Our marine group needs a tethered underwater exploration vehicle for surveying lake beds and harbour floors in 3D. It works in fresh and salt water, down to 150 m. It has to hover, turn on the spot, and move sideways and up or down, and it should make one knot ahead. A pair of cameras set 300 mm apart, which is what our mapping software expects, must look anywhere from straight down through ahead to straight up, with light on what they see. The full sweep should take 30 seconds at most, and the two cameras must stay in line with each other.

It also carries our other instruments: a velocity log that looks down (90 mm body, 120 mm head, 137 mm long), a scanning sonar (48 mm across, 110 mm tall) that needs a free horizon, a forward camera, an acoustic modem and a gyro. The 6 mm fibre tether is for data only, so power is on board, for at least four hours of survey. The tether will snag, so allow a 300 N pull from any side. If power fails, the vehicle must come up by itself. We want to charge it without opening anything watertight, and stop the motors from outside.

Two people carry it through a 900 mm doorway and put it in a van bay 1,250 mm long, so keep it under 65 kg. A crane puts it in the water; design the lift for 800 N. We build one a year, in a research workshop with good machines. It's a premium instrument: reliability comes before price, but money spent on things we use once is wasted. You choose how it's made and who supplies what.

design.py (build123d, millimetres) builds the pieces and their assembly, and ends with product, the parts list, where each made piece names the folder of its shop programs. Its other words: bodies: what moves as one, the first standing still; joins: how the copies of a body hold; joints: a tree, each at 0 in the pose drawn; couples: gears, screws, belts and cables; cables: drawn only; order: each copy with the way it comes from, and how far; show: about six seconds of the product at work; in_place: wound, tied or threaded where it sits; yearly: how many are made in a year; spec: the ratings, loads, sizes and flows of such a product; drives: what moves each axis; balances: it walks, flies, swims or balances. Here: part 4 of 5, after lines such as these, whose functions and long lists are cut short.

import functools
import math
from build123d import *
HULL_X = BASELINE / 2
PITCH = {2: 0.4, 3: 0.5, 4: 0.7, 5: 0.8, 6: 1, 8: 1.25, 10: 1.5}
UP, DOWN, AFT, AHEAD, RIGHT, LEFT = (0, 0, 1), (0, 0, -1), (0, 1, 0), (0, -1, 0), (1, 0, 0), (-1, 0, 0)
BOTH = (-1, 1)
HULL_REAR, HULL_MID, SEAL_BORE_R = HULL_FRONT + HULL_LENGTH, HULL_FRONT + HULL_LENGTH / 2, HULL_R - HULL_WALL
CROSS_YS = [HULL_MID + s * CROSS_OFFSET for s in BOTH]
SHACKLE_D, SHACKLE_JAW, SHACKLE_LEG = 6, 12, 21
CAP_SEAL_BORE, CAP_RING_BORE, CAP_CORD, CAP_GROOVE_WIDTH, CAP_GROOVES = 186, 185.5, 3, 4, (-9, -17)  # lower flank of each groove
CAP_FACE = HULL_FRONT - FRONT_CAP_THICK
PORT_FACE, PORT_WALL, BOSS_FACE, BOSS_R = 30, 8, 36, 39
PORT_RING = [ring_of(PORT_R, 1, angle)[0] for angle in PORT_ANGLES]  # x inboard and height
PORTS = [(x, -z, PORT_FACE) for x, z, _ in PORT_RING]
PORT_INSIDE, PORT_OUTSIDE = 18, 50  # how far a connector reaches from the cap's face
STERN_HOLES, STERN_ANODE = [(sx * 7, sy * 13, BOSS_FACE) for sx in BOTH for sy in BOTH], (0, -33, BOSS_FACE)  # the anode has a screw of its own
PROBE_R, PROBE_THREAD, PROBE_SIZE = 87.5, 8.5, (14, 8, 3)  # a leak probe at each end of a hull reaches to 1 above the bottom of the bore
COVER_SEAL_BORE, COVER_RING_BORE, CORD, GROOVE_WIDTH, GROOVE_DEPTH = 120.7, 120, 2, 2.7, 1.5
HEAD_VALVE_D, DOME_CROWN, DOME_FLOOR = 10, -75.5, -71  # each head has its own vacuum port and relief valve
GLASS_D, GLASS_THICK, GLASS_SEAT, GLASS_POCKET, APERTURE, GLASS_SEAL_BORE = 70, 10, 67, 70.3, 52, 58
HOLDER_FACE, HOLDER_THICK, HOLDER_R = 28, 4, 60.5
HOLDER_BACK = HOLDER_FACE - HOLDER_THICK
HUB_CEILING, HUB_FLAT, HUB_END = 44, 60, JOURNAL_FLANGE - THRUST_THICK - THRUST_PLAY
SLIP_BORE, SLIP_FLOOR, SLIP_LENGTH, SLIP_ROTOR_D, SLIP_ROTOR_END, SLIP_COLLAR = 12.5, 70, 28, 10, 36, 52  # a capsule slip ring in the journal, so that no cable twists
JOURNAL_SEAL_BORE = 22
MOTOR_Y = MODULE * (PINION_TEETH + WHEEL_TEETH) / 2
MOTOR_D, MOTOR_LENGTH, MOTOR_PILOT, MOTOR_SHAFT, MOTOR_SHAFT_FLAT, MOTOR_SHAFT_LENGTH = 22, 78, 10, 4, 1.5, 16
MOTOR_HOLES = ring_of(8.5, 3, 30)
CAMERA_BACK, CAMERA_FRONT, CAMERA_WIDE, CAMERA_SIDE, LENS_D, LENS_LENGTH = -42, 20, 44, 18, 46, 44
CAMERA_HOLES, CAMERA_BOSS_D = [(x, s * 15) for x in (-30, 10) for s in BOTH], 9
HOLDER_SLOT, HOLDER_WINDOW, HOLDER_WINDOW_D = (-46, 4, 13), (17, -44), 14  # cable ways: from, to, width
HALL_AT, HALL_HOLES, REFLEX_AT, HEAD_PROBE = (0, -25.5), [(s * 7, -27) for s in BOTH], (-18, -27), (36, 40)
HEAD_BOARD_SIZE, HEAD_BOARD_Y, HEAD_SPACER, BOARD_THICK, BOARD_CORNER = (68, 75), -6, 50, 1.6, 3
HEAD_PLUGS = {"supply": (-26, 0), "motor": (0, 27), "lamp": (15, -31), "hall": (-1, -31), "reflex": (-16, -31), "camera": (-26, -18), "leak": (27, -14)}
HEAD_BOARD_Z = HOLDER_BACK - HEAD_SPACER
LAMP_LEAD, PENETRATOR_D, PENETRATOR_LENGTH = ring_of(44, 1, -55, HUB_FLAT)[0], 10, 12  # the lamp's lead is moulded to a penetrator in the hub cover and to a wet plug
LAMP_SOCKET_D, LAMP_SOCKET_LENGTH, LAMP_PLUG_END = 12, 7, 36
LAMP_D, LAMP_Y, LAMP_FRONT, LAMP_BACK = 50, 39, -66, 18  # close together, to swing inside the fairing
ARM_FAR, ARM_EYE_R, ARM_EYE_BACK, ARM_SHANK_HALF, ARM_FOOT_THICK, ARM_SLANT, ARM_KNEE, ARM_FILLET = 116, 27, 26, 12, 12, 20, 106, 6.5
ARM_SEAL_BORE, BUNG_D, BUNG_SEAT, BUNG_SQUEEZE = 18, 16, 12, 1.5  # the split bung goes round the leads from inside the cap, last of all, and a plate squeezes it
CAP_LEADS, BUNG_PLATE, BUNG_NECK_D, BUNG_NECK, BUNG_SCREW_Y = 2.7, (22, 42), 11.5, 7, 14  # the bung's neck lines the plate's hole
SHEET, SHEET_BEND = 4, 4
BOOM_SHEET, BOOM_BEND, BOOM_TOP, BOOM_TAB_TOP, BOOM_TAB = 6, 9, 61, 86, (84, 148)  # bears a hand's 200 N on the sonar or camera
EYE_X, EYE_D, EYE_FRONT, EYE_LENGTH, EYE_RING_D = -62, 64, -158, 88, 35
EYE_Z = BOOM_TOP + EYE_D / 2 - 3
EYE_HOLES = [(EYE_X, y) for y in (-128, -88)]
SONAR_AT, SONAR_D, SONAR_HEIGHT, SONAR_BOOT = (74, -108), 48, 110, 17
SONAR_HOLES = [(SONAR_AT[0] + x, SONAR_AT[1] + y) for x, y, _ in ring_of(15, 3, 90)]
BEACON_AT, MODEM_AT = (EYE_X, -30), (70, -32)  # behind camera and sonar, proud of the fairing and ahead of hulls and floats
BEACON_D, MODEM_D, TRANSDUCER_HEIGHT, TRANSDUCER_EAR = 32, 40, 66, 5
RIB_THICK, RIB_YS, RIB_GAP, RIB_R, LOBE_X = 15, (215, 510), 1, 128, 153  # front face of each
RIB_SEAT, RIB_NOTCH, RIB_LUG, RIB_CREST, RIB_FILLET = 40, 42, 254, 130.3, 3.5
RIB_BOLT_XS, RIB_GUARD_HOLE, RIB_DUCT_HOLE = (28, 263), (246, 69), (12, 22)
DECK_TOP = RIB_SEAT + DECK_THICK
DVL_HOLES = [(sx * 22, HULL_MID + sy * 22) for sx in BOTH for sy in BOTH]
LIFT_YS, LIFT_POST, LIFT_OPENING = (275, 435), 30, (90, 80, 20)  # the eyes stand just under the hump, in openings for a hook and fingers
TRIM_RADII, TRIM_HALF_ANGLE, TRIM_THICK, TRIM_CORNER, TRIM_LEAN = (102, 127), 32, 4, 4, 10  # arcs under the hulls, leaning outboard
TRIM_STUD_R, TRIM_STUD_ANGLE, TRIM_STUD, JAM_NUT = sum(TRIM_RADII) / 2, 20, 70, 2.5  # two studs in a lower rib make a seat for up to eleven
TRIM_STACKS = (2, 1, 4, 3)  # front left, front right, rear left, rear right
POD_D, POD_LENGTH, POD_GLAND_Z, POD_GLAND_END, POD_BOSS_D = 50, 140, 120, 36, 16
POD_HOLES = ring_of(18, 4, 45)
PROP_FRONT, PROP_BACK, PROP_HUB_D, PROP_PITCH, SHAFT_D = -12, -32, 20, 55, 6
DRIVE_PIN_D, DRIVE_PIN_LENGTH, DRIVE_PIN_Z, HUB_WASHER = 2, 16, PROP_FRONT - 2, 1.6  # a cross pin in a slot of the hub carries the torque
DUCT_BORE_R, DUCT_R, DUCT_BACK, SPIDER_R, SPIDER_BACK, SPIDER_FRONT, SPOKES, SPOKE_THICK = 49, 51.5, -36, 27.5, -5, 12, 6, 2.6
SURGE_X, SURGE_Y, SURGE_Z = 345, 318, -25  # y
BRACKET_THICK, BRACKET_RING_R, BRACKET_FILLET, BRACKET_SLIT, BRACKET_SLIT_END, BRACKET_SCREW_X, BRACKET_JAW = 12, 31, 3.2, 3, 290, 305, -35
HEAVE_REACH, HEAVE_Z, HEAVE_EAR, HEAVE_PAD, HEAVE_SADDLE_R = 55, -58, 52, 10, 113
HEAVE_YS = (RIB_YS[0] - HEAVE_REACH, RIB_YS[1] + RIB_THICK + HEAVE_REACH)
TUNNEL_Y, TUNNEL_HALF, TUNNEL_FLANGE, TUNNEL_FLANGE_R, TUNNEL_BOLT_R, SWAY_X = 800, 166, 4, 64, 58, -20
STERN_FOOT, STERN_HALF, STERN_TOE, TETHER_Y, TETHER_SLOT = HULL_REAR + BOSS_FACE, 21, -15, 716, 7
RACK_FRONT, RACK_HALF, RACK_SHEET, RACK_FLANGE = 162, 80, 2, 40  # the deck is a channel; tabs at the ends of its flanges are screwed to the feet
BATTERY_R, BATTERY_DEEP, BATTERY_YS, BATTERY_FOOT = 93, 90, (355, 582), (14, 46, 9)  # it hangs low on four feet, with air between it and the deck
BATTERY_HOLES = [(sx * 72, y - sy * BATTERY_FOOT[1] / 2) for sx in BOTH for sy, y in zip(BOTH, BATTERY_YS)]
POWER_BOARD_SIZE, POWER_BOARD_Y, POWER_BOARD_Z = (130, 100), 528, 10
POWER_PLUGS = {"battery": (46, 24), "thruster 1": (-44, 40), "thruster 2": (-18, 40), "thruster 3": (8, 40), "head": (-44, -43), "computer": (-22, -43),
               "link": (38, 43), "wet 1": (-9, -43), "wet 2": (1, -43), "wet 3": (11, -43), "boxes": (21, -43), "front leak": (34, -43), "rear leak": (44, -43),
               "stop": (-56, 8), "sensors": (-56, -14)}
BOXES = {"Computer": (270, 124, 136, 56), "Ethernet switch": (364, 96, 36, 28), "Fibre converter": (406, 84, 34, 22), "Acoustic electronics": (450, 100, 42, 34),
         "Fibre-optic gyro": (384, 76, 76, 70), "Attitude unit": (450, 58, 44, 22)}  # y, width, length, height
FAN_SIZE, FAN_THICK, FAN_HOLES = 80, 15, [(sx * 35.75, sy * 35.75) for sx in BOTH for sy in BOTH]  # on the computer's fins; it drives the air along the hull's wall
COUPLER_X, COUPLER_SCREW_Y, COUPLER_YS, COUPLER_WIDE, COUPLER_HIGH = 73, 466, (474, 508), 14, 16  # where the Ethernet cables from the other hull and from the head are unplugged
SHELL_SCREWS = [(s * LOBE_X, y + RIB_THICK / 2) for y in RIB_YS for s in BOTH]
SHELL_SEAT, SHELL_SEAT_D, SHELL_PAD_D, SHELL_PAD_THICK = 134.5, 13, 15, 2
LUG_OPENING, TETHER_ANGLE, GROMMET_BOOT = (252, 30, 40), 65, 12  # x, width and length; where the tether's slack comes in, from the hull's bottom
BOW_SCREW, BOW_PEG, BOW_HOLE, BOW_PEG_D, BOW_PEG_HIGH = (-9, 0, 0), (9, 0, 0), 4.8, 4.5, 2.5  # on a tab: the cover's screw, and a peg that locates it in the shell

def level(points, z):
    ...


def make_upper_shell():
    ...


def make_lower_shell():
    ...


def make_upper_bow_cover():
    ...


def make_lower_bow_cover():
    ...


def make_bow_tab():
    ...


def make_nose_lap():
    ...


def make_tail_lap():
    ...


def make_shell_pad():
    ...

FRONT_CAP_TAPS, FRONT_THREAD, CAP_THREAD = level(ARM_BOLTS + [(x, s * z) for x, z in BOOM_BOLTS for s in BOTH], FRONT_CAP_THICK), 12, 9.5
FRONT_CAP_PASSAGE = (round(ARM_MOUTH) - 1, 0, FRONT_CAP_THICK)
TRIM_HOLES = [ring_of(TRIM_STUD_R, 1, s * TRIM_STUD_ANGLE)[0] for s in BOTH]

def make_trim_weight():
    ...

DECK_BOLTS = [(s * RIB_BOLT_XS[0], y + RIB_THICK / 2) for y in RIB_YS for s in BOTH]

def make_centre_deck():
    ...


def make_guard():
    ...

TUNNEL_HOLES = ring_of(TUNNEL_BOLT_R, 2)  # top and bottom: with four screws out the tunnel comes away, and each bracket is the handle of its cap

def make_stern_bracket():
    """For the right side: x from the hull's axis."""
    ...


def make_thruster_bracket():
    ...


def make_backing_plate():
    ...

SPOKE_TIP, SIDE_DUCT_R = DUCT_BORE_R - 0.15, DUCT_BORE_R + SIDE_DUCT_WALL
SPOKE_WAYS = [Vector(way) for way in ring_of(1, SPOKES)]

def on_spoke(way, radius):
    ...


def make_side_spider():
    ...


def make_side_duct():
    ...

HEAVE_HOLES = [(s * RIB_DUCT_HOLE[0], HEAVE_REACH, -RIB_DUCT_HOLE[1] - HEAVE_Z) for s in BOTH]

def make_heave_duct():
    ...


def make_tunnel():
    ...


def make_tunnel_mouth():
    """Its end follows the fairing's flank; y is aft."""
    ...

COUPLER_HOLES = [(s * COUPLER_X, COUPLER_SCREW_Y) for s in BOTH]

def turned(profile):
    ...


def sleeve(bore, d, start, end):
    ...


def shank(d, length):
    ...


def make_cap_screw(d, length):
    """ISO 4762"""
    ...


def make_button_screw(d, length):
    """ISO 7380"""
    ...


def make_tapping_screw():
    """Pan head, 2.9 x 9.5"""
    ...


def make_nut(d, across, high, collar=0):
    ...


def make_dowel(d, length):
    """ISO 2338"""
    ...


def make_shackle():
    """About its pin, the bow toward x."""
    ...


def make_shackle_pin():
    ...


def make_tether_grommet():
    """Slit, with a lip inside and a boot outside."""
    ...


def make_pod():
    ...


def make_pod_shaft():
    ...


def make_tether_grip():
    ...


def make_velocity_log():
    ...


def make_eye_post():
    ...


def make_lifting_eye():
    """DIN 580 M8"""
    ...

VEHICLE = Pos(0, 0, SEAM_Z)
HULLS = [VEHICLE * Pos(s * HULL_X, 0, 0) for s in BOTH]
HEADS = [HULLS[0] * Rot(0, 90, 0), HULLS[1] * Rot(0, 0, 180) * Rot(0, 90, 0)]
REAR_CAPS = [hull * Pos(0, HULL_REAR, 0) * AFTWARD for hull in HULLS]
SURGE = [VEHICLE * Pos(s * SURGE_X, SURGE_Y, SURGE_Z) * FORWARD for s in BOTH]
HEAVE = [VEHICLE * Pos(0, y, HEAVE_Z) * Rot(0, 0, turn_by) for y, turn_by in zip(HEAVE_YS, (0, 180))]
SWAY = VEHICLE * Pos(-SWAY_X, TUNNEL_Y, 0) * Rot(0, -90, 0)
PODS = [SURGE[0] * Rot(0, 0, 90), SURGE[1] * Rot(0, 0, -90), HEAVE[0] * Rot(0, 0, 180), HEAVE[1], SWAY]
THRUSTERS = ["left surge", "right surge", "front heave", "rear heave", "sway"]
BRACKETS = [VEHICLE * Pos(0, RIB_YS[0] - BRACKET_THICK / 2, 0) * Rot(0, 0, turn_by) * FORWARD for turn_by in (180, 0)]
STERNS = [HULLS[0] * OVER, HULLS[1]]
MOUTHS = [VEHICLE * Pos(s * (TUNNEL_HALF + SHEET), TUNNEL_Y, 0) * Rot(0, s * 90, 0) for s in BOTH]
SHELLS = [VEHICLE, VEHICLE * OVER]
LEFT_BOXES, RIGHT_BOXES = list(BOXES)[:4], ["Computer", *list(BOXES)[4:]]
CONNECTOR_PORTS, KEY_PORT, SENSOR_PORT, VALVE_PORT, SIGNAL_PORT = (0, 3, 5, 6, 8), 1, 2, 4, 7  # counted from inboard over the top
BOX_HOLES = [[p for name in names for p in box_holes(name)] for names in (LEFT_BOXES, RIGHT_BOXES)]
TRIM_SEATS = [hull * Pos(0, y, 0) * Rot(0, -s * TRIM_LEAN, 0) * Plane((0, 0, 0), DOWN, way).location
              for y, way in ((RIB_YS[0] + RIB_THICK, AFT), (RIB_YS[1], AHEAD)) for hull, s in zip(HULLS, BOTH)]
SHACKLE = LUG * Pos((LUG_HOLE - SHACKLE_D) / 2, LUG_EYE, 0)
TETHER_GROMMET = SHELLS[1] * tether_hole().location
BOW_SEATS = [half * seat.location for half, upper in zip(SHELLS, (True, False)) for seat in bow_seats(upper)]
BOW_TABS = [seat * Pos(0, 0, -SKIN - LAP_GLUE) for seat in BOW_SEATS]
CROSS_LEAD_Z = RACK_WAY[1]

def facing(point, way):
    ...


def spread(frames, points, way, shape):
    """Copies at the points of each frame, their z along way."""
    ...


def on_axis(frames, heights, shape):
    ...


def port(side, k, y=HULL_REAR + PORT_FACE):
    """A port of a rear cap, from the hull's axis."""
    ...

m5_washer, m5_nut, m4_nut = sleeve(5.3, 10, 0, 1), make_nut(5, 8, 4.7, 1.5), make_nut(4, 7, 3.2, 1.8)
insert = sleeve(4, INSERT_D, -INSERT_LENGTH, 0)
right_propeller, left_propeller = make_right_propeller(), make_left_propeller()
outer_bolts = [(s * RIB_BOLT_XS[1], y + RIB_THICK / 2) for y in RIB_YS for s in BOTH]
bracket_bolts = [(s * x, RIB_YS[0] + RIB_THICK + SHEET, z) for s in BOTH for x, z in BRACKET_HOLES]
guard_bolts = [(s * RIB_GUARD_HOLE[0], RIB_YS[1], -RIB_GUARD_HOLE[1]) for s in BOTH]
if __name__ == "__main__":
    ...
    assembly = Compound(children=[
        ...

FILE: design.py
        *spread(TRIM_SEATS, level(TRIM_HOLES, -RIB_THICK), DOWN, turned(shank(5, TRIM_STUD) + [(0, 0)])),  # Trim stud
        *spread(TRIM_SEATS, TRIM_HOLES, UP, make_nut(5, 8, JAM_NUT)),  # Stud nut
        *[seat * Pos(0, 0, JAM_NUT + k * TRIM_THICK) * weight for weight in [make_trim_weight()] for seat, count in zip(TRIM_SEATS, TRIM_STACKS) for k in range(count)],  # Trim weight
        *[seat * Pos(p) * m5_nut for seat, count in zip(TRIM_SEATS, TRIM_STACKS) for p in level(TRIM_HOLES, JAM_NUT + count * TRIM_THICK)],  # Trim nut
        VEHICLE * Pos(0, 0, RIB_SEAT) * make_centre_deck(),  # Centre deck-1
        *spread([VEHICLE], level(DECK_BOLTS, DECK_TOP), UP, make_cap_screw(5, 65)),  # Deck bolt
        *spread([VEHICLE], level(outer_bolts, RIB_SEAT), UP, make_cap_screw(5, 60)),  # Rib bolt
        *spread([VEHICLE], [(0, y, DECK_TOP) for y in LIFT_YS], UP, make_eye_post()),  # Eye post
        *spread([VEHICLE], [(0, y, DECK_TOP + LIFT_POST) for y in LIFT_YS], UP, make_lifting_eye()),  # Lifting eye
        *spread([VEHICLE], [(0, y, RIB_SEAT) for y in LIFT_YS], DOWN, make_nut(8, 13, 6.8)),  # Eye nut
        VEHICLE * Pos(0, HULL_MID, RIB_SEAT) * make_velocity_log(),  # Velocity log-1
        *spread([VEHICLE], level(DVL_HOLES, DECK_TOP), UP, make_cap_screw(5, 16)),  # Velocity log screw
        VEHICLE * make_guard(),  # Guard-1
        *spread([VEHICLE], guard_bolts, AHEAD, sleeve(8.4, 16, 0, 1.6)),  # Guard washer
        *spread([VEHICLE * Pos(0, -1.6, 0)], guard_bolts, AHEAD, make_cap_screw(8, 30)),  # Guard screw

        *on_axis(PODS, [0], make_pod()),  # Thruster pod
        *on_axis(PODS, [0], make_pod_shaft()),  # Thruster shaft
        *on_axis(PODS, [PROP_FRONT], sleeve(6.4, 12, 0, HUB_WASHER)),  # Hub washer
        *spread(PODS, [(0, -DRIVE_PIN_LENGTH / 2, DRIVE_PIN_Z)], AFT, make_dowel(DRIVE_PIN_D, DRIVE_PIN_LENGTH)),  # Drive pin
        *on_axis(PODS[0::2], [0], right_propeller),  # Right-hand propeller
        *on_axis(PODS[1::2], [0], left_propeller),  # Left-hand propeller
        *spread(PODS, [(0, 0, PROP_BACK)], DOWN, m5_washer),  # Propeller washer
        *spread(PODS, [(0, 0, PROP_BACK - 1)], DOWN, m5_nut),  # Propeller nut
        *spread(PODS, level(POD_HOLES, SPIDER_BACK), DOWN, make_cap_screw(3, 12)),  # Pod screw
        *on_axis(SURGE, [0], make_side_spider()),  # Side spider
        *on_axis(SURGE, [0], make_side_duct()),  # Side duct
        *[frame * facing(*on_spoke(way, SIDE_DUCT_R), way) * screw for screw in [make_tapping_screw()] for frame in SURGE for way in SPOKE_WAYS],  # Spoke screw
        *on_axis(BRACKETS, [0], make_thruster_bracket()),  # Thruster bracket
        *spread(BRACKETS, [(BRACKET_SCREW_X, BRACKET_JAW, 0)], AHEAD, make_cap_screw(4, 20)),  # Pod clamp screw
        *[Pos(0, RIB_THICK + (BRACKET_THICK + SHEET) / 2, 0) * place * plate for plate in [make_backing_plate()] for place in BRACKETS],  # Backing plate
        *spread([VEHICLE], bracket_bolts, AFT, make_cap_screw(5, 30)),  # Bracket screw
        *on_axis(HEAVE, [0], make_heave_duct()),  # Heave duct
        *spread([h * Pos(0, RIB_THICK, 0) for h in HEAVE], HEAVE_HOLES, AFT, m5_washer),  # Duct washer
        *spread([h * Pos(0, RIB_THICK + 1, 0) for h in HEAVE], HEAVE_HOLES, AFT, make_cap_screw(5, 35)),  # Duct screw
        *spread([h * Pos(0, -HEAVE_PAD, 0) for h in HEAVE], HEAVE_HOLES, AHEAD, m5_nut),  # Duct nut
        *on_axis(STERNS, [0], make_stern_bracket()),  # Stern bracket
        *spread(REAR_CAPS, level(STERN_HOLES, BOSS_FACE + SHEET), UP, make_cap_screw(5, 12)),  # Stern screw
        SWAY * make_tunnel(),  # Tunnel-1

        *on_axis(MOUTHS, [0], make_tunnel_mouth()),  # Tunnel mouth
        *spread(MOUTHS, level(TUNNEL_HOLES, TUNNEL_FLANGE), UP, make_cap_screw(4, 16)),  # Tunnel screw
        *spread(MOUTHS, level(TUNNEL_HOLES, -SHEET), UP, insert),  # Tunnel insert
        VEHICLE * facing((-TUNNEL_HALF - SHEET, TETHER_Y, 0), LEFT) * make_tether_grip(),  # Tether grip-1
        VEHICLE * facing((-TUNNEL_HALF, TETHER_Y, 0), RIGHT) * make_nut(12, 18, 6),  # Grip nut-1

        *spread(SHELLS, level(SHELL_SCREWS, RIB_CREST), UP, make_shell_pad()),  # Shell pad
        SHELLS[0] * make_upper_shell(),  # Upper shell-1
        SHELLS[1] * make_lower_shell(),  # Lower shell-1
        SHELLS[0] * make_upper_bow_cover(),  # Upper bow cover-1
        SHELLS[1] * make_lower_bow_cover(),  # Lower bow cover-1
        *on_axis(BOW_TABS, [0], make_bow_tab()),  # Bow tab
        *spread(BOW_TABS, [BOW_SCREW], UP, insert),  # Bow insert
        *spread(BOW_SEATS, [BOW_SCREW], UP, make_button_screw(4, 10)),  # Bow screw
        VEHICLE * make_nose_lap(),  # Nose lap-1
        VEHICLE * make_tail_lap(),  # Tail lap-1
        *spread(SHELLS, level(SHELL_SCREWS, SHELL_SEAT), UP, make_button_screw(6, 20)),  # Shell screw
        TETHER_GROMMET * make_tether_grommet(),  # Tether grommet-1
        SHACKLE * make_shackle(),  # Shackle-1
        SHACKLE * Pos(0, 0, SHACKLE_JAW / 2 + SHACKLE_D) * make_shackle_pin(),  # Shackle pin-1
    ])


# ---------------------------------------------------------------- wiring
def lead(d, path, frame=VEHICLE, body="hull"):
    """Stations of a cable along straight runs, each corner rounded to a little over three diameters."""
    points, stations = [(frame * Pos(p)).position for p in path], []
    ways = [(b - a).normalized() for a, b in zip(points, points[1:])]
    stations.append((points[0], ways[0]))
    for corner, before, after in zip(points[1:], ways, ways[1:]):
        reach = 3.1 * d * math.tan(math.radians(before.get_angle(after)) / 2)
        stations += [(corner - before * reach, before), (corner + after * reach, after)]
    stations.append((points[-1], ways[-1]))
    kept = [s for k, s in enumerate(stations) if k == 0 or (s[0] - stations[k - 1][0]).length > 0.5]
    return [[body, [round(v, 2) for v in p], [round(v, 3) for v in way]] for p, way in kept]


def cable(d, path, frame=VEHICLE, body="hull", finish="black rubber"):
    return {"d": d, "finish": finish, "through": lead(d, path, frame, body)}


def wet_start(side, k, turn_at):
    """Out of a connector, to where it turns."""
    x, _, z = port(side, k)
    return [(x + BOTH[side] * HULL_X, y, z) for y in (HULL_REAR + PORT_FACE + PORT_OUTSIDE, turn_at)]


def over_the_ribs(side, k, z, turn_at):
    """From a low port inboard, and up to its lane."""
    start = wet_start(side, k, turn_at)
    return start + [(BOTH[side] * LANE_X, turn_at, high) for high in (start[-1][2], z)]


def power_plug(name, z=POWER_BOARD_Z + BOARD_THICK):
    return (POWER_PLUGS[name][0], POWER_PLUGS[name][1] + POWER_BOARD_Y, z)


def head_plug(name, z=HEAD_BOARD_Z - BOARD_THICK):
    return (HEAD_PLUGS[name][0], HEAD_PLUGS[name][1] + HEAD_BOARD_Y, z)


def pigtail(side, k, d, end):
    """From a port's inner end over the rack."""
    x, y, z = port(side, k, HULL_REAR + PORT_FACE - PORT_INSIDE)
    rise = [(x, y - 16, RACK_LANE)] if z < RACK_LANE - 5 else []
    return cable(d, [(x, y, z), (x, y - 16, z), *rise, *end], HULLS[side])


def onto_plug(name):
    return [power_plug(name, RACK_LANE), power_plug(name)]


def onto_box(name, x, lane=None):
    y, _, _, high = BOXES[name]
    return [(x, y, lane or high + 14), (x, y, high)]


def into_computer(x):
    return [(x, POWER_BOARD_Y - 56, 44), (x, COMPUTER_REAR, 44)]


def across(y, path, ends):
    """Through the cross tube at y: the same path in both hulls, x inboard, to each one's own end."""
    left, right = ([(s * (HULL_X - x), y, z) for x, y, z in [(HULL_X - 25, y, CROSS_LEAD_Z), (WALL_LANE, y, path[0][2]), *path]] + [(s * HULL_X + x, y, z) for x, y, z in ends] for s in BOTH)
    return left[::-1] + right


LANE_X, RACK_LANE, WALL_LANE, COUPLER_Z = 36, 50, 89.5, 10
ETHERNET_LOOP = [(WALL_LANE, 581, -15), (79, 581, 42), (79, 425, 42), (COUPLER_X, 425, COUPLER_Z), (COUPLER_X, COUPLER_YS[0], COUPLER_Z)]
POWER_LOOP = [(WALL_LANE, 570, -7), (85, 570, 25), (85, 410, 25), (60, 410, 62)]
COMPUTER_FRONT, COMPUTER_REAR = (BOXES["Computer"][0] + s * BOXES["Computer"][2] / 2 for s in BOTH)
GLAND_Z, GUARD_LANE = HEAVE_Z + POD_GLAND_Z, RIB_GUARD_HOLE
TETHER_KNEE, TETHER_SLOPE, TETHER_SLEEVE, TETHER_DRAWN = Vector(-300, 765, -106), 53, (240, 285), 480
TETHER_BIGHT, TETHER_SOCK = (-280, 612, -62), (24, 124)  # the slack between sock and grommet


def on_vehicle(place):
    return tuple(place.position - VEHICLE.position)


SOCK_EYE = on_vehicle(SHACKLE * Pos(SHACKLE_LEG + SHACKLE_JAW / 2 + SHACKLE_D, 0, 0))
SOCK_START = Vector(SOCK_EYE[0], TETHER_BIGHT[1], SOCK_EYE[2])


def along_the_sock(*lengths):
    return [tuple(SOCK_START + (TETHER_KNEE - SOCK_START).normalized() * length) for length in lengths]


def down_the_tether(*lengths):
    slope = math.radians(TETHER_SLOPE)
    return [tuple(TETHER_KNEE - Vector(math.cos(slope), 0, math.sin(slope)) * length) for length in lengths]


# Supply: each hull's pack gives 29.6 V (33.6 V full), 27 Ah, up to 40 A, to its power board; the left one is asked for 25 A at most.
#   On and off: the pack's protection board switches on while the shorting plug sits in its key connector. With the plug out, the charger goes in there (33.6 V, 8 A).
#   Drive rail, 29.6 V, 21 A, behind a 30 A 58 V blade fuse and the stop relay: three thruster outputs (5 A rated, 6.9 A peak, 10 A fuses) and the tilt motor's (0.5 A time-lag fuse).
#     The pods have their drivers inside and listen on CAN. Left board: left surge, front heave, sway. Right board: right surge, rear heave.
#   Hotel rail, 29.6 V, 4 A, behind a 10 A 58 V blade fuse. Each branch has a fuse of its own, so a flooded cable or head takes nothing else with it:
#     head 1.5 A (2 A fuse, ahead of the 2 A slip ring); computer with its 12 V fan 1.5 A (2.5 A); boxes 0.3 A (1 A); pressure sensor, on CAN (0.5 A);
#     three wet sensors (0.5 A each; left: front camera; right: sonar, velocity log, modem); the board's 5 V controller and the stop circuit (0.5 A).
#   Head board: H-bridge for the tilt motor, fed from the drive rail (limited to 0.19 A, which is the gearbox's 2 N m; with its encoder);
#     from the hotel rail the switch for one lamp (1.1 A, 1.5 A fuse), the camera's supply, and 5 V for both angle encoders and the leak probe.
#   Stop: the magnetic switch on top of the left cap lies in series with both relay coils (the right one through the link cable), and cuts all seven motors.
#     The watchdog opens the relays too, and each controller reads its drive rail. There are no brakes; without power the vehicle floats up, as long as no more than about 0.4 litres has leaked in.
#   Leak: a probe at each end of each hull, wet at about 20 ml, and one in each head. An alarm leaves the relays closed: the dive is called off,
#     and both heave thrusters drive the vehicle up with 68 N, which lifts 7 litres of water besides the reserve.
#   Data: Ethernet from each camera through its slip ring and a coupler to its computer, between the computers, and through switch, fibre converter and optical connector to the tether.
#     Each plug that carries CAN has a TVS array beside it, on both boards.
# Heat: the fan carries each hull's 50 W from the computer's fins to the wall; in water of 20 C the air is at about 35 C and the computer at 50 C.
# Four cables come to a rack from ahead: two from the other hull along the inboard wall, two from the head along the outboard wall. All run to the stern and loop back, so they reach
# 250 beyond the tube. With the rack drawn out 200 they are unplugged there, and the front disc's notches pass over them. The same loops let a front cap out 100.
# The slip rings' leads are drawn through arm and cap on a cord, with their crimped contacts alone, while the passage is empty. Bung and plate follow, then plug housings and field plugs.
# The tether's pull goes through its mesh sock and the shackle into the lug. Only its slack passes the fairing, in a grommet, to a cord grip ahead of the optical connector.
CABLES = [
    cable(6, wet_start(0, SIGNAL_PORT, 721) + [(-58, 721, PORT_RING[SIGNAL_PORT][1]), (-58, TETHER_Y, 0), (-216, TETHER_Y, 0)]
          + [on_vehicle(TETHER_GROMMET * Pos(0, 0, z)) for z in (-18, GROMMET_BOOT + 27)] + [TETHER_BIGHT, *along_the_sock(0), *down_the_tether(0, TETHER_DRAWN)], finish="#c8d420 rubber"),
    cable(8, along_the_sock(*TETHER_SOCK), finish="stainless steel"), cable(3, [SOCK_EYE, *along_the_sock(0, TETHER_SOCK[0])], finish="stainless steel"),  # the wire-mesh sock and its eye
    cable(11, down_the_tether(*TETHER_SLEEVE)),
    cable(6, wet_start(0, 0, 720) + [(-LANE_X, 720, 58), (-LANE_X, 262, 58), (0, HEAVE_YS[0] + POD_GLAND_END + 9, GLAND_Z), (0, HEAVE_YS[0] + POD_GLAND_END, GLAND_Z)]),
    cable(6, wet_start(1, 0, 742) + [(0, 742, GLAND_Z), (0, HEAVE_YS[1] + POD_GLAND_END, GLAND_Z)]),
    cable(6, wet_start(0, 8, 720) + [(-SWAY_X - POD_GLAND_Z, 740, 0), (-SWAY_X - POD_GLAND_Z, TUNNEL_Y - POD_GLAND_END, 0)]),
    cable(5, over_the_ribs(0, 6, 70, 729) + [(-LANE_X, 100, 70), (-41, 40, 76), (-41, EYE_FRONT + EYE_LENGTH, 76)]),
    cable(4, over_the_ribs(0, 5, 80, 736) + [(-LANE_X, 100, 80), (BEACON_AT[0], 30, 80), (BEACON_AT[0], BEACON_AT[1] + BEACON_D / 2, 80)]),
    cable(4, over_the_ribs(1, 8, 56, 714) + [(LANE_X, 190, 56), (LANE_X, 130, 64), (MODEM_AT[0], 30, 80), (MODEM_AT[0], MODEM_AT[1] + MODEM_D / 2, 80)]),
    cable(5, over_the_ribs(1, 6, 72, 728) + [(LANE_X, 100, 72), (43, 20, 72), (43, SONAR_AT[1] + 31, 72), (SONAR_AT[0] - 17, SONAR_AT[1] + 17, 72)]),
    cable(5, over_the_ribs(1, 5, 80, 735) + [(LANE_X, HULL_MID + 24, 80), (0, HULL_MID, 80), (0, HULL_MID, RIB_SEAT)]),
    cable(5, across(CROSS_YS[0], ETHERNET_LOOP, []), finish="blue plastic"),
    cable(5, across(CROSS_YS[1], POWER_LOOP + [(60, 520, 62)], [power_plug("link", 62), power_plug("link")])),
    pigtail(0, 3, 4, onto_plug("thruster 1")), pigtail(0, 0, 4, onto_plug("thruster 3")), pigtail(0, 8, 4, onto_plug("thruster 2")),
    pigtail(1, 3, 4, onto_plug("thruster 1")), pigtail(1, 0, 4, onto_plug("thruster 2")),
    pigtail(0, SENSOR_PORT, 3, onto_plug("stop")), pigtail(1, SENSOR_PORT, 3, onto_plug("sensors")),
    pigtail(0, 6, 3, onto_box("Ethernet switch", 30, RACK_LANE)), pigtail(0, 6, 2, onto_plug("wet 1")),
    pigtail(0, SIGNAL_PORT, 3, onto_box("Fibre converter", 18, RACK_LANE)), pigtail(0, 5, 3, onto_box("Acoustic electronics", -20, RACK_LANE)),
    pigtail(1, 5, 3, into_computer(55)), pigtail(1, 6, 3, into_computer(44)), pigtail(1, 8, 3, into_computer(-52)),
    pigtail(1, 6, 2, onto_plug("wet 1")), pigtail(1, 5, 2, onto_plug("wet 2")), pigtail(1, 8, 2, onto_plug("wet 3")),
    cable(3, onto_box("Fibre converter", -20, 42)[::-1] + onto_box("Ethernet switch", -20), HULLS[0], finish="blue plastic"),
    cable(3, onto_box("Ethernet switch", -36)[::-1] + [(-36, COMPUTER_REAR, 42)], HULLS[0], finish="blue plastic"),
    cable(3, onto_box("Acoustic electronics", -44, 46)[::-1] + [(-44, COMPUTER_REAR, 46)], HULLS[0], finish="blue plastic"),
    cable(3, onto_box("Attitude unit", 20, 34)[::-1] + [(50, 430, 34), (50, COMPUTER_REAR, 34)], HULLS[1], finish="blue plastic"),
    cable(3, [(0, BOXES["Fibre-optic gyro"][0] - BOXES["Fibre-optic gyro"][1] / 2, 30), (0, COMPUTER_REAR, 30)], HULLS[1], finish="blue plastic"),
]
for side, (hull, head, inboard) in enumerate(zip(HULLS, HEADS, (1, -1))):
    outboard, cap_x = -inboard, inboard * FRONT_CAP_PASSAGE[0]
    CABLES += [
        cable(6, wet_start(side, 3, 722) + [(outboard * x, y, z) for x, y, z in (
            (222, 722, 62), (GUARD_LANE[0], 645, GUARD_LANE[1]), (GUARD_LANE[0], 172, GUARD_LANE[1]), (268, 192, 38), (270, SURGE_Y - POD_GLAND_Z, SURGE_Z),
            (SURGE_X - POD_GLAND_END, SURGE_Y - POD_GLAND_Z, SURGE_Z))]),
        cable(6, [(POWER_PLUGS["battery"][0], y, z) for y, z in ((BATTERY_YS[1], -40), (603, -40), (603, 44))] + [power_plug("battery", 44), power_plug("battery")], hull, finish="red plastic"),
        cable(6, [port(side, KEY_PORT, y) for y in (HULL_REAR + PORT_FACE - PORT_INSIDE, 608)] + [(inboard * 14, y, -54) for y in (608, BATTERY_YS[1])], hull, finish="red plastic"),
        *[cable(4, [(s * x, y, z) for x, y, z in ((COUPLER_X, COUPLER_YS[1], COUPLER_Z), (COUPLER_X, 524, COUPLER_Z), (66, 524, 37), (58, 440, 30), (58, COMPUTER_REAR, 28))], hull, finish="blue plastic")
          for s in BOTH],
        cable(2, [(0, y, z) for y, z in ((BOXES["Computer"][0] - FAN_SIZE / 2, 63), (COMPUTER_FRONT - 9, 63), (COMPUTER_FRONT - 9, 36), (COMPUTER_FRONT, 36))], hull, finish="red plastic"),
        cable(4, [power_plug("computer"), power_plug("computer", 40), (-58, 474, 40), (-58, COMPUTER_REAR, 40)], hull, finish="red plastic"),
        cable(2, [(0, RACK_FRONT + 2, PROBE_SIZE[0] / 2 - PROBE_R), (0, RACK_FRONT + 2, -66), (34, 200, -7), (34, 594, -7), (34, 594, 40), power_plug("front leak", 40), power_plug("front leak")], hull),
        cable(2, [(0, 596, PROBE_SIZE[0] / 2 - PROBE_R), (0, 596, -70), (38, 594, -50), (38, 594, 40), (36, 520, 44), power_plug("rear leak", 40), power_plug("rear leak")], hull),
        *[cable(3, [power_plug("boxes"), power_plug("boxes", max(BOXES[name][3] + 14, 44))] + onto_box(name, 4 * k, max(BOXES[name][3] + 14, 44)), hull)
          for k, name in enumerate((LEFT_BOXES, RIGHT_BOXES)[side][1:])],
        cable(2.5, [(0, MOTOR_Y - MOTOR_D / 2, -50), head_plug("motor", -50), head_plug("motor")], head, "heads", "red plastic"),
        cable(2, [(0, HALL_AT[1] - 6.5, 30.5), (0, -40, 30.5), (-16, -45, 31), (-16, -45, 8), (-9, -49, -10), (-9, -49, -40), head_plug("hall", -40), head_plug("hall")], head, "heads"),
        cable(2, [(REFLEX_AT[0], REFLEX_AT[1] - 4, 30.5), (REFLEX_AT[0], -43, 30.5), (REFLEX_AT[0], -43, 8), (-23, -49, -10), (-23, -49, -39), head_plug("reflex", -39), head_plug("reflex")], head, "heads"),
        cable(2, [(CAMERA_BACK, -16, 0), (-50, -16, 0), (-45, -24, -39), head_plug("camera", -39), head_plug("camera")], head, "heads", "red plastic"),
        cable(2, [(40, 36, HOLDER_BACK - 2), (40, 36, -39), (40, 0, -39), head_plug("leak", -39), head_plug("leak")], head, "heads"),
        cable(3, [head_plug("lamp"), head_plug("lamp", -39), (13, -56, -39), (13, -56, -5), (*HOLDER_WINDOW, 14), (*HOLDER_WINDOW, 31), *[(*LAMP_LEAD[:2], z) for z in (42, HUB_FLAT - PENETRATOR_LENGTH)]],
              head, "heads"),
        cable(3, [(*LAMP_LEAD[:2], z) for z in (HUB_FLAT + PENETRATOR_LENGTH, 83)] + [(50.5, -9, 93), (50.5, -9, 119), (30, -LAMP_Y, 120), (-48, -LAMP_Y, 124), (-48, -LAMP_Y, HULL_X),
                                                                                      (-LAMP_PLUG_END, -LAMP_Y, HULL_X)], head, "heads"),  # tied along the link, clear of the stop pins
    ]
    for s, loop, plug, inside, finish in (
            (-1, ETHERNET_LOOP, [], [(0, CAP_LEADS, SLIP_ROTOR_END), (0, CAP_LEADS, 22), (-49, 4, 22), (-49, 4, 8)], "blue plastic"),
            (1, POWER_LOOP, [power_plug("head", 62), power_plug("head")],
             [(0, -CAP_LEADS, SLIP_ROTOR_END), (0, -CAP_LEADS, 22), (-49, -3, 22), (-52, -6, -44), head_plug("supply", -44), head_plug("supply")], "red plastic")):
        z = s * CAP_LEADS
        passage = [(inboard * SLIP_FLOOR, 0, z), (inboard * (ARM_KNEE + 1), 0, z), (cap_x, CAP_FACE + 4, z), (cap_x, 147, z)]
        along_the_wall = [(outboard * x, y, high) for x, y, high in [(WALL_LANE, 147, loop[0][2]), *loop]]
        CABLES += [cable(4, passage + along_the_wall + plug, hull, finish=finish), cable(4, inside, head, "heads", finish)]


# ---------------------------------------------------------------- product
def copies(name, count, group=0):
    """The group-th lot of that many copies."""
    return [f"{name}-{group * count + k + 1}" for k in range(count)]


def put(names, way, travel, **words):
    return {"put": [names] if isinstance(names, str) else names, "from": list(way), "travel": travel, **words}


def poured(*names):
    return {"put": list(names), "in_place": "poured"}


def first(*names):
    return {"put": list(names)}


def group(name, *steps):
    return {"group": name, "steps": list(steps)}


def one(name, side):
    return f"{name}-{side + 1}"


def head_steps(side):
    """One tilt unit on its front cap: first the arm, then the head with its leads, then bung and plate from inside. The leads are plugged in through the open drum before the dome goes on."""
    inboard, outboard = (RIGHT, LEFT)[side], (LEFT, RIGHT)[side]
    own, lot = functools.partial(one, side=side), lambda name, count: copies(name, count, side)
    bearings = list(zip(lot("Bearing inner ring", 2), lot("Bearing outer ring", 2)))
    return [
        group(own("carrier"), first(own("Camera holder")), put(own("Grommet"), outboard, 8), put([own("Tilt gear motor"), own("Tilt motor shaft")], outboard, 25), put(lot("Motor screw", 3), inboard, 12),
              put(own("Tilt pinion"), inboard, 15), put(own("Pinion screw"), (AFT, AHEAD)[side], 25), put([own("Hall encoder"), own("Reflective encoder")], inboard, 10),
              put(lot("Encoder screw", 2), outboard, 10), put([own("Camera"), own("Leak probe")], outboard, 20), put(lot("Camera screw", 4), inboard, 20), put(own("Probe screw"), outboard, 10),
              put(lot("Board spacer", 4), outboard, 10), put(own("Head board"), outboard, 35), put(lot("Head board screw", 4), outboard, 10)),
        group(own("head"), first(own("Hub cover")), put(own("Pinion bush"), outboard, 25), *[put(ring, inboard, 25) for ring in lot("Glide ring", 3)], *[put(list(pair), outboard, 40) for pair in bearings],
              put(own("Circlip"), outboard, 25), put(own("Thrust washer"), inboard, 10), put(own("Journal"), inboard, 45), put([own("Slip ring"), own("Slip ring rotor")], outboard, 45),
              put(own("Wheel dowel"), outboard, 20), put(lot("Holder dowel", 2), outboard, 10),
              put(own("Tilt wheel"), outboard, 25), put(lot("Wheel screw", 4), outboard, 25), put([own("Encoder ring"), own("Code ring")], outboard, 12),
              put(own("Lamp penetrator"), inboard, 35), put(own("Link foot"), inboard, 35), put(lot("Foot screw", 2), inboard, 40), *[put("Link dowel-1", inboard, 25)] * side,
              put(lot("Cover O-ring", 2)[0], outboard, 22), put("@" + own("carrier"), outboard, 25), put(lot("Holder screw", 3), outboard, 90),
              put(own("Head drum"), outboard, 105), put(lot("Hub cover screw", 6), inboard, 20), put(own("Lens"), DOWN, 60), put(own("Window O-ring"), DOWN, 10),
              put(own("Window"), DOWN, 10), put(own("Window gasket"), DOWN, 10), put(own("Window ring"), DOWN, 12), put(lot("Window screw", 8), DOWN, 20)),
        group(own("dome"), first(own("Dome cover")), put(own("Head valve"), outboard, 15), put(own("Head valve nut"), inboard, 35), put(lot("Cover O-ring", 2)[1], inboard, 12)),
        group(own("arm"), first(own("Tilt arm")), put(lot("Stop pin", 2)[0], (DOWN, UP)[side], 12), put(lot("Stop pin", 2)[1], (UP, DOWN)[side], 12)),
        group(own("tilt unit"), first(own("Front cap")), put(own("Cap pin"), AFT, 25), *[put(ring, AFT, 25) for ring in lot("Cap O-ring", 2)],
              put([own("Arm O-ring"), own("Anode"), *lot("Arm dowel", 2)], AHEAD, 20), put(own("Anode screw"), AHEAD, 20), put(own("Nose float"), AHEAD, 20),
              put("@" + own("arm"), AHEAD, 35), put(lot("Arm screw", 4), AHEAD, 25),
              put(own("Journal O-ring"), outboard, 10), put("@" + own("head"), outboard, 40), put(lot("Journal screw", 4), inboard, 40),
              put(own("Head passage seal"), AFT, 30), put(own("Bung plate"), AFT, 20), put(lot("Bung screw", 2), AFT, 25),
              put("@" + own("dome"), outboard, 20), put(lot("Dome cover screw", 6), outboard, 20)),
    ]


def rack_steps(side):
    """One rack on its rear cap."""
    own, lot = functools.partial(one, side=side), lambda name, count: copies(name, count, side)
    boxes = [own("Computer")] + [f"{name}-1" for name in (LEFT_BOXES, RIGHT_BOXES)[side][1:]]
    box_screws = [f"Box screw-{k + 1 + side * len(BOX_HOLES[0])}" for k in range(len(BOX_HOLES[side]))]
    nuts = [f"Clinch nut-{k + 1 + side * len(BOX_HOLES[0] + COUPLER_HOLES)}" for k in range(len(BOX_HOLES[side] + COUPLER_HOLES))]
    fittings = (("Stop switch-1", "Fibre connector-1"), ("Pressure sensor-1", "Blanking plug-1"))[side]
    return [
        group(own("disc"), first(own("Rack disc")), put(one("Leak probe", side + 2), AFT, 10), put(own("Rack probe screw"), AFT, 15)),
        group(own("deck"), first(own("Rack deck")), put(lot("Standoff", 4) + nuts, DOWN, 55), put("@" + own("disc"), AHEAD, 10), put(lot("Deck screw", 2), AHEAD, 25), put(lot("Deck nut", 2), AFT, 12)),
        group(own("rack"), first(own("Rear cap")), put(one("Cap pin", side + 2), AHEAD, 25), *[put(ring, AHEAD, 25) for ring in copies("Cap O-ring", 2, side + 2)],
              put(lot("Connector", len(CONNECTOR_PORTS)) + [own("Key connector"), own("Vacuum valve"), *fittings], AFT, 25), put(lot("Port nut", len(PORTS)), AHEAD, 50),
              put(lot("Rack foot", 2) + [one("Leak probe", side + 4)], AHEAD, 15), put(lot("Rack screw", 4) + [one("Rack probe screw", side + 2)], AHEAD, 25),
              put("@" + own("deck"), AHEAD, 15), put(lot("Tab screw", 4), AHEAD, 15), put(own("Battery"), DOWN, 95), put(lot("Battery screw", 4), UP, 15),
              put(boxes + [own("Power board")] + lot("Link coupler", 2), UP, 95), put(box_screws + lot("Power board screw", 4) + lot("Coupler screw", 2), UP, 80),
              put(own("Fan"), UP, 40), put(lot("Fan screw", 4), UP, 40)),
    ]


def trim_steps(k):
    """The weights of one seat, and their nuts."""
    way, before = (AFT, AHEAD)[k // 2], sum(TRIM_STACKS[:k])
    return [*[put(one("Trim weight", before + n), way, TRIM_STUD - RIB_THICK) for n in range(TRIM_STACKS[k])], put(copies("Trim nut", 2, k), way, TRIM_STUD - RIB_THICK)]


def pin_steps(k):
    """The washer and the drive pin on a pod's shaft."""
    back, across = ([round(v) for v in (PODS[k] * Pos(way)).position - PODS[k].position] for way in (DOWN, AFT))
    return [put(one("Hub washer", k), back, 35), put(one("Drive pin", k), across, 14)]


def thruster_steps(k, housing):
    """A pod in its duct."""
    forward = [round(v) for v in PODS[k].z_axis.direction]
    back, far = [-v for v in forward], 200 if k == 4 else 60
    pod = group(one("pod", k), first(one("Thruster pod", k), one("Thruster shaft", k)), *pin_steps(k))
    return [first(housing), pod, put("@" + one("pod", k), forward, far + 90), put(copies("Pod screw", 4, k), back, far - 20),
            put(propeller_of(k), back, far - 20), put(one("Propeller washer", k), back, far - 20), put(one("Propeller nut", k), back, far - 20)]


def propeller_of(k):
    return one(("Right-hand propeller", "Left-hand propeller")[k % 2], k // 2)


def surge_steps(side):
    own = functools.partial(one, side=side)
    return group(own("surge"), first(own("Thruster bracket")), put([own("Thruster pod"), own("Thruster shaft")], AHEAD, 165), put(own("Pod clamp screw"), DOWN, 45), *pin_steps(side),
                 put(own("Side spider"), AFT, 60), put(copies("Pod screw", 4, side), AFT, 50), put(propeller_of(side), AFT, 35), put(own("Propeller washer"), AFT, 15), put(own("Propeller nut"), AFT, 15),
                 put(own("Side duct"), AFT, 150), *[put(screw, (way.X, 0, way.Y), 10) for screw, way in zip(copies("Spoke screw", SPOKES, side), SPOKE_WAYS)])


def heave_steps(k):
    rib_side, duct_side = (AFT, AHEAD)[k], (AHEAD, AFT)[k]
    duct, *thruster = thruster_steps(k + 2, one("Heave duct", k))
    return group(one("heave", k), duct, put(one("Lower rib", k), rib_side, 10), put(copies("Duct washer", 2, k), rib_side, 5), put(copies("Duct screw", 2, k), rib_side, 40),
                 put(copies("Duct nut", 2, k), duct_side, 15), *thruster, put(copies("Trim stud", 4, k), rib_side, 20), put(copies("Stud nut", 4, k), rib_side, TRIM_STUD - RIB_THICK))


def tab_steps(half):
    """The four tabs of one shell, each with its insert."""
    return [step for k in range(4 * half, 4 * half + 4) for out in [BOW_SEATS[k].z_axis.direction] for step in (
        group(one("tab", k), first(one("Bow tab", k)), put(one("Bow insert", k), out, 12)), put("@" + one("tab", k), -out, 10))]


def bow_screw_steps(half):
    return [put(one("Bow screw", k), BOW_SEATS[k].z_axis.direction, 15) for k in range(4 * half, 4 * half + 4)]


def made(name, material, finish, **words):
    return {name: {"folder": name.lower().replace(" ", "_").replace("-", "_"), "material": material, "finish": finish, **words}}


def bought(name, what, material, finish, grams=None, **words):
    return {name: {"bought": what, "material": material, "finish": finish, **({"grams": grams} if grams else {}), **words}}


def standard(what, *names, material="stainless steel 316"):
    return {name: {"bought": what, "material": material} for name in names}


def threads(points, d, length, way, male=False, pitch=None):
    return [{"male": male, "d": d, "pitch": pitch or PITCH[d], "from": list(p), "to": list(Vector(p) + Vector(way) * length)} for p in points]


ORIGIN = [(0, 0, 0)]
ALUMINIUM, MARINE_ALUMINIUM = "aluminium 6061-T6", "aluminium 5052-H32"
RED, BLACK, YELLOW, FOAM = "#7c2826 anodised aluminium", "#1c1c1e anodised aluminium", "#d6d416 plastic", "#4a4c48 plastic"
PORT_THREAD = threads(ORIGIN, 12.7, PORT_INSIDE, DOWN, True, 1.27)
THRUSTER = "brushless thruster motor pod 24-34 V 150 W with driver, 150 m"
GEAR_MOTOR = "DC gear motor 22 mm 24 V 5 W, planetary gearbox 1014:1, with encoder"
LAMP, SONAR, FRONT_EYE = "LED lamp 24-36 V 32 W 3200 lm with connector, 150 m", "scanning sonar 12-48 V 4 W, 2-75 m", "underwater Ethernet camera 12-36 V 3 W, 150 m"
SLIP_RING = "capsule slip ring 12.4 x 28, gigabit Ethernet and 6 x 2 A"
CORE_GRAMS, FAIRING_GRAMS = 50000, 8000
TILT_TORQUE, TILT_SPEED, PROP_TORQUE, PROP_SPEED, THRUST = 10, 7.2, 0.33, 3000 * 6, 34
HEAD_PIECES = {"Bearing outer ring": 4, "Pinion bush": 2, "Circlip": 2, "Glide ring": 6, "Hub cover": 2, "Head drum": 2, "Dome cover": 2, "Cover O-ring": 4, "Hub cover screw": 12, "Dome cover screw": 12,
               "Window O-ring": 2, "Window": 2, "Window gasket": 2, "Window ring": 2, "Window screw": 16, "Camera holder": 2, "Holder dowel": 4, "Holder screw": 6, "Tilt gear motor": 2,
               "Motor screw": 6, "Hall encoder": 2, "Encoder screw": 4, "Reflective encoder": 2, "Camera": 2, "Camera screw": 8, "Lens": 2, "Board spacer": 8, "Head board": 2,
               "Head board screw": 8, "Leak probe": 2, "Probe screw": 2, "Grommet": 2, "Lamp penetrator": 2, "Link foot": 2, "Link dowel": 1, "Foot screw": 4, "Link tube": 1, "Link liner": 1,
               "Link cap": 2, "Link washer": 2, "Link screw": 4, "Lamp holder": 1, "Lamp holder screw": 1, "Lamp screw": 2, "Lamp": 2, "Lamp LED face": 2, "Lamp plug": 2,
               "Head valve": 2, "Head valve nut": 2, "Slip ring rotor": 2}
MOTOR_JOINTS = ["left tilt motor", "right tilt motor"]


def running(surge, heave, sway, yaw=0):
    return dict(zip(THRUSTERS, (surge + yaw, -surge + yaw, heave, -heave, sway)))


product = {
    "name": "Hovering underwater survey vehicle",
    "yearly": 1,
    "balances": True,
    "pieces": {
        **made("Upper shell", "ASA", YELLOW), **made("Lower shell", "ASA", YELLOW), **made("Nose lap", "PA12", "black plastic"), **made("Tail lap", "PA12", "black plastic"),
        **made("Upper bow cover", "ASA", YELLOW), **made("Lower bow cover", "ASA", YELLOW), **made("Bow tab", "PA12", "black plastic"),
        **made("Camera filler", "PA12", YELLOW), **made("Shell pad", "rubber EPDM", "black rubber"),
        **made("Hull tube", MARINE_ALUMINIUM, RED), **made("Cross tube", MARINE_ALUMINIUM, RED), **made("Tether lug", MARINE_ALUMINIUM, RED), **made("Locking ring", ALUMINIUM, RED),
        **made("Front cap", ALUMINIUM, RED, threads=threads(FRONT_CAP_TAPS, 5, FRONT_THREAD, DOWN)), **made("Rear cap", ALUMINIUM, RED), **made("Bung plate", MARINE_ALUMINIUM, "aluminium"),
        **made("Tilt arm", ALUMINIUM, RED), **made("Journal", "stainless steel 316", "stainless steel"), **made("Hub cover", ALUMINIUM, RED),
        **made("Head drum", ALUMINIUM, RED), **made("Dome cover", ALUMINIUM, RED), **made("Window ring", ALUMINIUM, RED), **made("Window gasket", "rubber NBR", "black rubber"),
        **made("Tilt wheel", "steel C45", "nickel"), **made("Tilt pinion", "alloy steel 42CrMo4", "nickel"), **made("Camera holder", ALUMINIUM, "aluminium"),
        **made("Head board", "FR4", "green plastic"), **made("Power board", "FR4", "green plastic"),
        **made("Link foot", ALUMINIUM, RED), **made("Link cap", ALUMINIUM, RED), **made("Link tube", ALUMINIUM, "aluminium"), **made("Lamp holder", ALUMINIUM, BLACK),
        **made("Sensor boom", MARINE_ALUMINIUM, BLACK), **made("Stern bracket", MARINE_ALUMINIUM, BLACK), **made("Centre deck", MARINE_ALUMINIUM, BLACK),
        **made("Upper rib", "HDPE", "black plastic"), **made("Lower rib", "HDPE", "black plastic"),
        **made("Hull float", "foam", FOAM), **made("Saddle float", "foam", FOAM), **made("Nose float", "foam", FOAM),  # rigid PVC foam
        **made("Guard", "aluminium 6061-T4", "aluminium"), **made("Thruster bracket", ALUMINIUM, BLACK), **made("Backing plate", MARINE_ALUMINIUM, BLACK),
        **made("Side spider", "PA12", "black plastic"), **made("Side duct", "acrylic", "clear"),
        **made("Heave duct", "PA12", "#2c3234 plastic"), **made("Tunnel", "PA12", "#2c3234 plastic"), **made("Tunnel mouth", "PA12", "#2c3234 plastic"),

        **made("Right-hand propeller", "PA12", "black plastic"), **made("Left-hand propeller", "PA12", "black plastic"),
        **made("Rack disc", "acetal (POM)", "white plastic"), **made("Rack deck", MARINE_ALUMINIUM, "aluminium"), **made("Rack foot", MARINE_ALUMINIUM, "aluminium"),
        **made("Trim weight", "stainless steel 316", "stainless steel"),

        **bought("Thruster pod", THRUSTER, ALUMINIUM, "#57302e paint", 560, threads=threads(POD_HOLES, 3, 8, UP)),
        **bought("Thruster shaft", THRUSTER, "stainless steel 316", "stainless steel", threads=threads([(0, 0, PROP_BACK + 1)], 5, 9, DOWN, True)),
        **bought("Tilt gear motor", GEAR_MOTOR, "steel", "steel", 135, threads=threads(MOTOR_HOLES, 2, 5, DOWN)), **bought("Tilt motor shaft", GEAR_MOTOR, "steel", "steel"),
        **bought("Hall encoder", "absolute Hall encoder read head 5 V, 0.1 deg", "PA6", "black plastic", 4, threads=threads([(x, y - HALL_AT[1], 0) for x, y in HALL_HOLES], 2, 3, UP)),
        **bought("Encoder ring", "encoder magnet ring 52 x 40", "steel", "blackened steel", 10), **bought("Reflective encoder", "reflective encoder 5 V, 0.3 deg", "PA6", "black plastic", 2),
        **bought("Code ring", "reflective code ring 69 x 58, 300 lines", ALUMINIUM, "aluminium"), **bought("Pinion bush", "plain bush ISO 2795 6 x 8 x 6", "sintered bronze", "bronze"),
        **bought("Camera", "1-inch CCD camera 1920 x 1080, gigabit Ethernet, 12-36 V 5 W", ALUMINIUM, "#8a1c1c paint", 180,
                 threads=threads(level(CAMERA_HOLES, CAMERA_SIDE), 3, 7, DOWN) + threads([(CAMERA_FRONT, 0, 0)], 25.4, 6, LEFT, pitch=0.794)),
        **bought("Lens", "C-mount lens 8 mm f/1.4", ALUMINIUM, BLACK, 160, threads=threads(ORIGIN, 25.4, 4, DOWN, True, 0.794)),
        **bought("Window", "optical glass disc 70 x 10", "glass", "clear"),
        **bought("Lamp", LAMP, ALUMINIUM, "#3c3e44 paint", 220, threads=threads([(0, 0, LAMP_BACK)], LAMP_SOCKET_D, LAMP_SOCKET_LENGTH + 2, DOWN, True, 1)),
        **bought("Lamp LED face", LAMP, "glass", "white plastic", 15),
        **bought("Lamp plug", "wet plug 2 x 3 A with locking sleeve M12 x 1, moulded to its lead, 150 m", "acetal (POM)", "black plastic",
                 threads=threads([(0, 0, LAMP_BACK)], LAMP_SOCKET_D, LAMP_SOCKET_LENGTH, DOWN, pitch=1)),
        **bought("Lamp penetrator", "cable penetrator M10 with face seal, hard-anodised, moulded to its lead, 150 m", ALUMINIUM, BLACK, threads=threads(ORIGIN, PENETRATOR_D, PENETRATOR_LENGTH, DOWN, True)),
        **bought("Link liner", "slit plain bush 18 x 20 x 15, water-lubricated polymer", "acetal (POM)", "black plastic"),
        **bought("Sonar", SONAR, ALUMINIUM, "#302c2e paint", 280, threads=threads([(x - SONAR_AT[0], y - SONAR_AT[1], 0) for x, y in SONAR_HOLES], 4, 8, UP)),
        **bought("Sonar boot", SONAR, "PVC", "#0c0c10 plastic", 40),
        **bought("Front camera", FRONT_EYE, "acetal (POM)", "#2a2826 plastic", 340, threads=threads([(0, BOOM_TOP - EYE_Z, EYE_FRONT - y) for _, y in EYE_HOLES], 4, 8, AFT)),
        **bought("Front camera ring", FRONT_EYE, "stainless steel 316", "stainless steel", 14), **bought("Front camera glass", FRONT_EYE, "glass", "#44464a plastic", 6),
        **bought("Velocity log", "Doppler velocity log 18-36 V 3 W, 0.3-80 m", "acetal (POM)", "black plastic", 1300, threads=threads([(x, y - HULL_MID, 0) for x, y in DVL_HOLES], 5, 12, DOWN)),
        **bought("Baseline transducer", "long-baseline acoustic transducer", "PVC", "black plastic", 90),
        **bought("Acoustic modem", "ultra-short-baseline transponder and acoustic modem 12-48 V 3 W", "PVC", "black plastic", 200),
        **bought("Battery", "lithium-ion battery pack 8S 29.6 V 27 Ah 40 A in a case, with protection board, thermistor, charge and enable leads", "PVC", "#27539b plastic", 5500, threads=threads(level(BATTERY_HOLES, -RACK_SHEET), 4, 9, DOWN)),
        **bought("Computer", "embedded computer, dual core 2.8 GHz, 18-36 V 40 W, with fan socket", ALUMINIUM, "aluminium", 750,
                 threads=threads([(x, y + BOXES["Computer"][0], BOXES["Computer"][3]) for x, y in FAN_HOLES], 3, 8, DOWN)),
        **bought("Fan", "fan 80 x 15, 12 V 2 W", "PBT-GF30", "black plastic", 50), **bought("Link coupler", "shielded RJ45 coupler with mounting ear", "PA6", "black plastic", 10),
        **bought("Slip ring", SLIP_RING, ALUMINIUM, BLACK, 10), **bought("Slip ring rotor", SLIP_RING, "PA6", "black plastic", 3),
        **bought("Ethernet switch", "gigabit Ethernet switch 9-36 V 3 W", ALUMINIUM, BLACK, 100), **bought("Fibre converter", "fibre media converter 9-36 V 2 W", ALUMINIUM, BLACK, 70),
        **bought("Acoustic electronics", "long-baseline transponder electronics 18-36 V 2 W", ALUMINIUM, "aluminium", 180),
        **bought("Fibre-optic gyro", "three-axis fibre-optic gyro 9-36 V 5 W", ALUMINIUM, "#b09a50 paint", 600), **bought("Attitude unit", "attitude and heading unit 5-34 V 0.4 W", ALUMINIUM, "#e06a14 paint", 55),
        **bought("Leak probe", "leak probe", "FR4", "blue plastic", 1),
        **bought("Connector", "underwater bulkhead connector 1/2-20 UNF 10 A, hard-anodised, with face seal and keyed plug", ALUMINIUM, "black plastic", 30, threads=PORT_THREAD),
        **bought("Key connector", "underwater bulkhead connector 1/2-20 UNF 10 A, hard-anodised, with face seal and shorting plug", ALUMINIUM, "red plastic", 30, threads=PORT_THREAD),
        **bought("Fibre connector", "underwater fibre-optic bulkhead connector 1/2-20 UNF, single mode, hard-anodised, with face seal and keyed plug", ALUMINIUM, "black plastic", 30, threads=PORT_THREAD),
        **bought("Blanking plug", "blanking plug 1/2-20 UNF with face seal, 150 m", "stainless steel 316", "stainless steel", threads=PORT_THREAD),
        **bought("Head valve", "vacuum port with relief valve and face seal M10 x 1", ALUMINIUM, "aluminium", threads=threads(ORIGIN, HEAD_VALVE_D, 12, DOWN, True, 1)),
        **bought("Vacuum valve", "vacuum port with relief valve 1/2-20 UNF", ALUMINIUM, "aluminium", 20, threads=PORT_THREAD),
        **bought("Stop switch", "magnetic stop switch 48 V 1 A, 1/2-20 UNF", ALUMINIUM, "red paint", 30, threads=PORT_THREAD),
        **bought("Pressure sensor", "pressure sensor 0-344 m, 8-36 V, CAN output in steps of 5 mm, 1/2-20 UNF", "stainless steel 316", "stainless steel", 80, threads=PORT_THREAD),
        **bought("Port nut", "thin nut 1/2-20 UNF", "stainless steel 316", "stainless steel", threads=threads(ORIGIN, 12.7, 6, UP, pitch=1.27)),
        **bought("Tether grip", "cord grip M12 x 1.5 for 5-7 mm cable", "stainless steel 316", "stainless steel", threads=threads(ORIGIN, 12, 12, DOWN, True, 1.5)),
        **bought("Shackle", "D-shackle 6 mm, working load 2.5 kN", "stainless steel 316", "stainless steel", threads=threads([(0, 0, -SHACKLE_JAW / 2)], SHACKLE_D, SHACKLE_D, DOWN)),
        **bought("Shackle pin", "screw pin M6 of the D-shackle", "stainless steel 316", "stainless steel", threads=threads([(0, 0, -SHACKLE_JAW - SHACKLE_D)], SHACKLE_D, SHACKLE_D, DOWN, True)),
        **bought("Tether grommet", "split cable grommet 24 x 3 with bend protection, for 6 mm cable", "rubber EPDM", "black rubber"),
        **bought("Float strap", "polypropylene strap 15 x 1.2 with cam buckle", "PP", "black plastic", flexible=True),
        **bought("Cap clamp", "V-band clamp 216 with quick-release toggle latch", "stainless steel 316", "stainless steel", flexible=True),
        **bought("Glide ring", "rotary glide ring 28 x 35.5 x 3.2, filled PTFE on an NBR energiser", "rubber NBR", "#4a4038 rubber"),  # PTFE ring and energiser as one rubber piece
        **bought("Circlip", "circlip DIN 472 37 x 1.5", "spring steel", "blackened steel", flexible=True),
        **bought("Cross tube seal", "neutral-cure silicone sealant", "silicone", "black rubber"), **bought("Head passage seal", "split cable grommet 16 x 13.5 with neck, for two 4 mm cables", "rubber NBR", "black rubber"),
        **bought("Anode", "zinc anode 22 x 8 with a cast-in steel sleeve for its screw", "zinc", "zinc"),
        **bought("Thrust washer", "plain thrust washer 28 x 48 x 1, water-lubricated polymer", "acetal (POM)", "black plastic"), **bought("Grommet", "cable grommet 14 x 4", "rubber NBR", "black rubber"),
        **bought("Stop pin", "grooved pin ISO 8745 8 x 24", "stainless steel 316", "stainless steel"),
        **bought("Lifting eye", "eye bolt DIN 580 M8", "stainless steel 316", "stainless steel", threads=threads(ORIGIN, 8, 13, DOWN, True)),
        **bought("Eye post", "hexagon spacer M8 x 30, male and female", "stainless steel 316", "stainless steel", threads=threads(ORIGIN, 8, 15, DOWN, True) + threads([(0, 0, LIFT_POST)], 8, 16, DOWN)),
        **bought("Board spacer", "hexagon spacer M3 x 50, male and female", ALUMINIUM, "aluminium", threads=threads(ORIGIN, 3, HOLDER_THICK, UP, True) + threads([(0, 0, -HEAD_SPACER)], 3, 8, UP)),
        **standard("BEARING 6805", "Bearing inner ring", "Bearing outer ring", material="bearing steel 100Cr6"),
        **{name: {"bought": f"ORING {bore}x{cord}", "material": "rubber NBR"} for name, bore, cord in (
            ("Cap O-ring", CAP_RING_BORE, CAP_CORD), ("Cover O-ring", COVER_RING_BORE, CORD), ("Window O-ring", GLASS_SEAL_BORE, CORD), ("Journal O-ring", JOURNAL_SEAL_BORE, CORD),
            ("Arm O-ring", ARM_SEAL_BORE, CORD))},
        **standard("ISO4762 M2x6", "Encoder screw"), **standard("ISO4762 M2x8", "Motor screw"), **standard("ISO4762 M3x6", "Head board screw", "Power board screw", "Probe screw"),
        **standard("ISO4762 M3x8", "Box screw", "Coupler screw"), **standard("CLINCH M3", "Clinch nut"),
        **standard("ISO4762 M3x10", "Wheel screw", "Holder screw", "Rack probe screw"), **standard("ISO4762 M3x12", "Window screw", "Pod screw"), **standard("ISO4762 M3x16", "Camera screw"),
        **standard("ISO4762 M3x20", "Fan screw"), **standard("ISO4762 M4x10", "Battery screw", "Transducer screw", "Tab screw"),
        **standard("ISO4762 M4x12", "Sonar screw", "Front camera screw", "Bung screw"),
        **standard("ISO4762 M4x16", "Hub cover screw", "Dome cover screw", "Foot screw", "Link screw", "Lamp screw", "Tunnel screw", "Rack screw"), **standard("ISO4762 M4x20", "Deck screw", "Pod clamp screw"),
        **standard("ISO4762 M4x35", "Journal screw", "Lamp holder screw"), **standard("ISO4762 M5x12", "Stern screw"),
        **standard("ISO4762 M5x16", "Boom screw", "Anode screw", "Velocity log screw"),
        **standard("ISO4762 M5x20", "Arm screw"), **standard("ISO4762 M5x30", "Bracket screw"), **standard("ISO4762 M5x35", "Duct screw"), **standard("ISO4762 M5x60", "Rib bolt"),
        **standard("ISO4762 M5x65", "Deck bolt"), **standard("ISO4762 M8x30", "Guard screw"), **standard("TAPPING 2.9x9.5", "Spoke screw"),
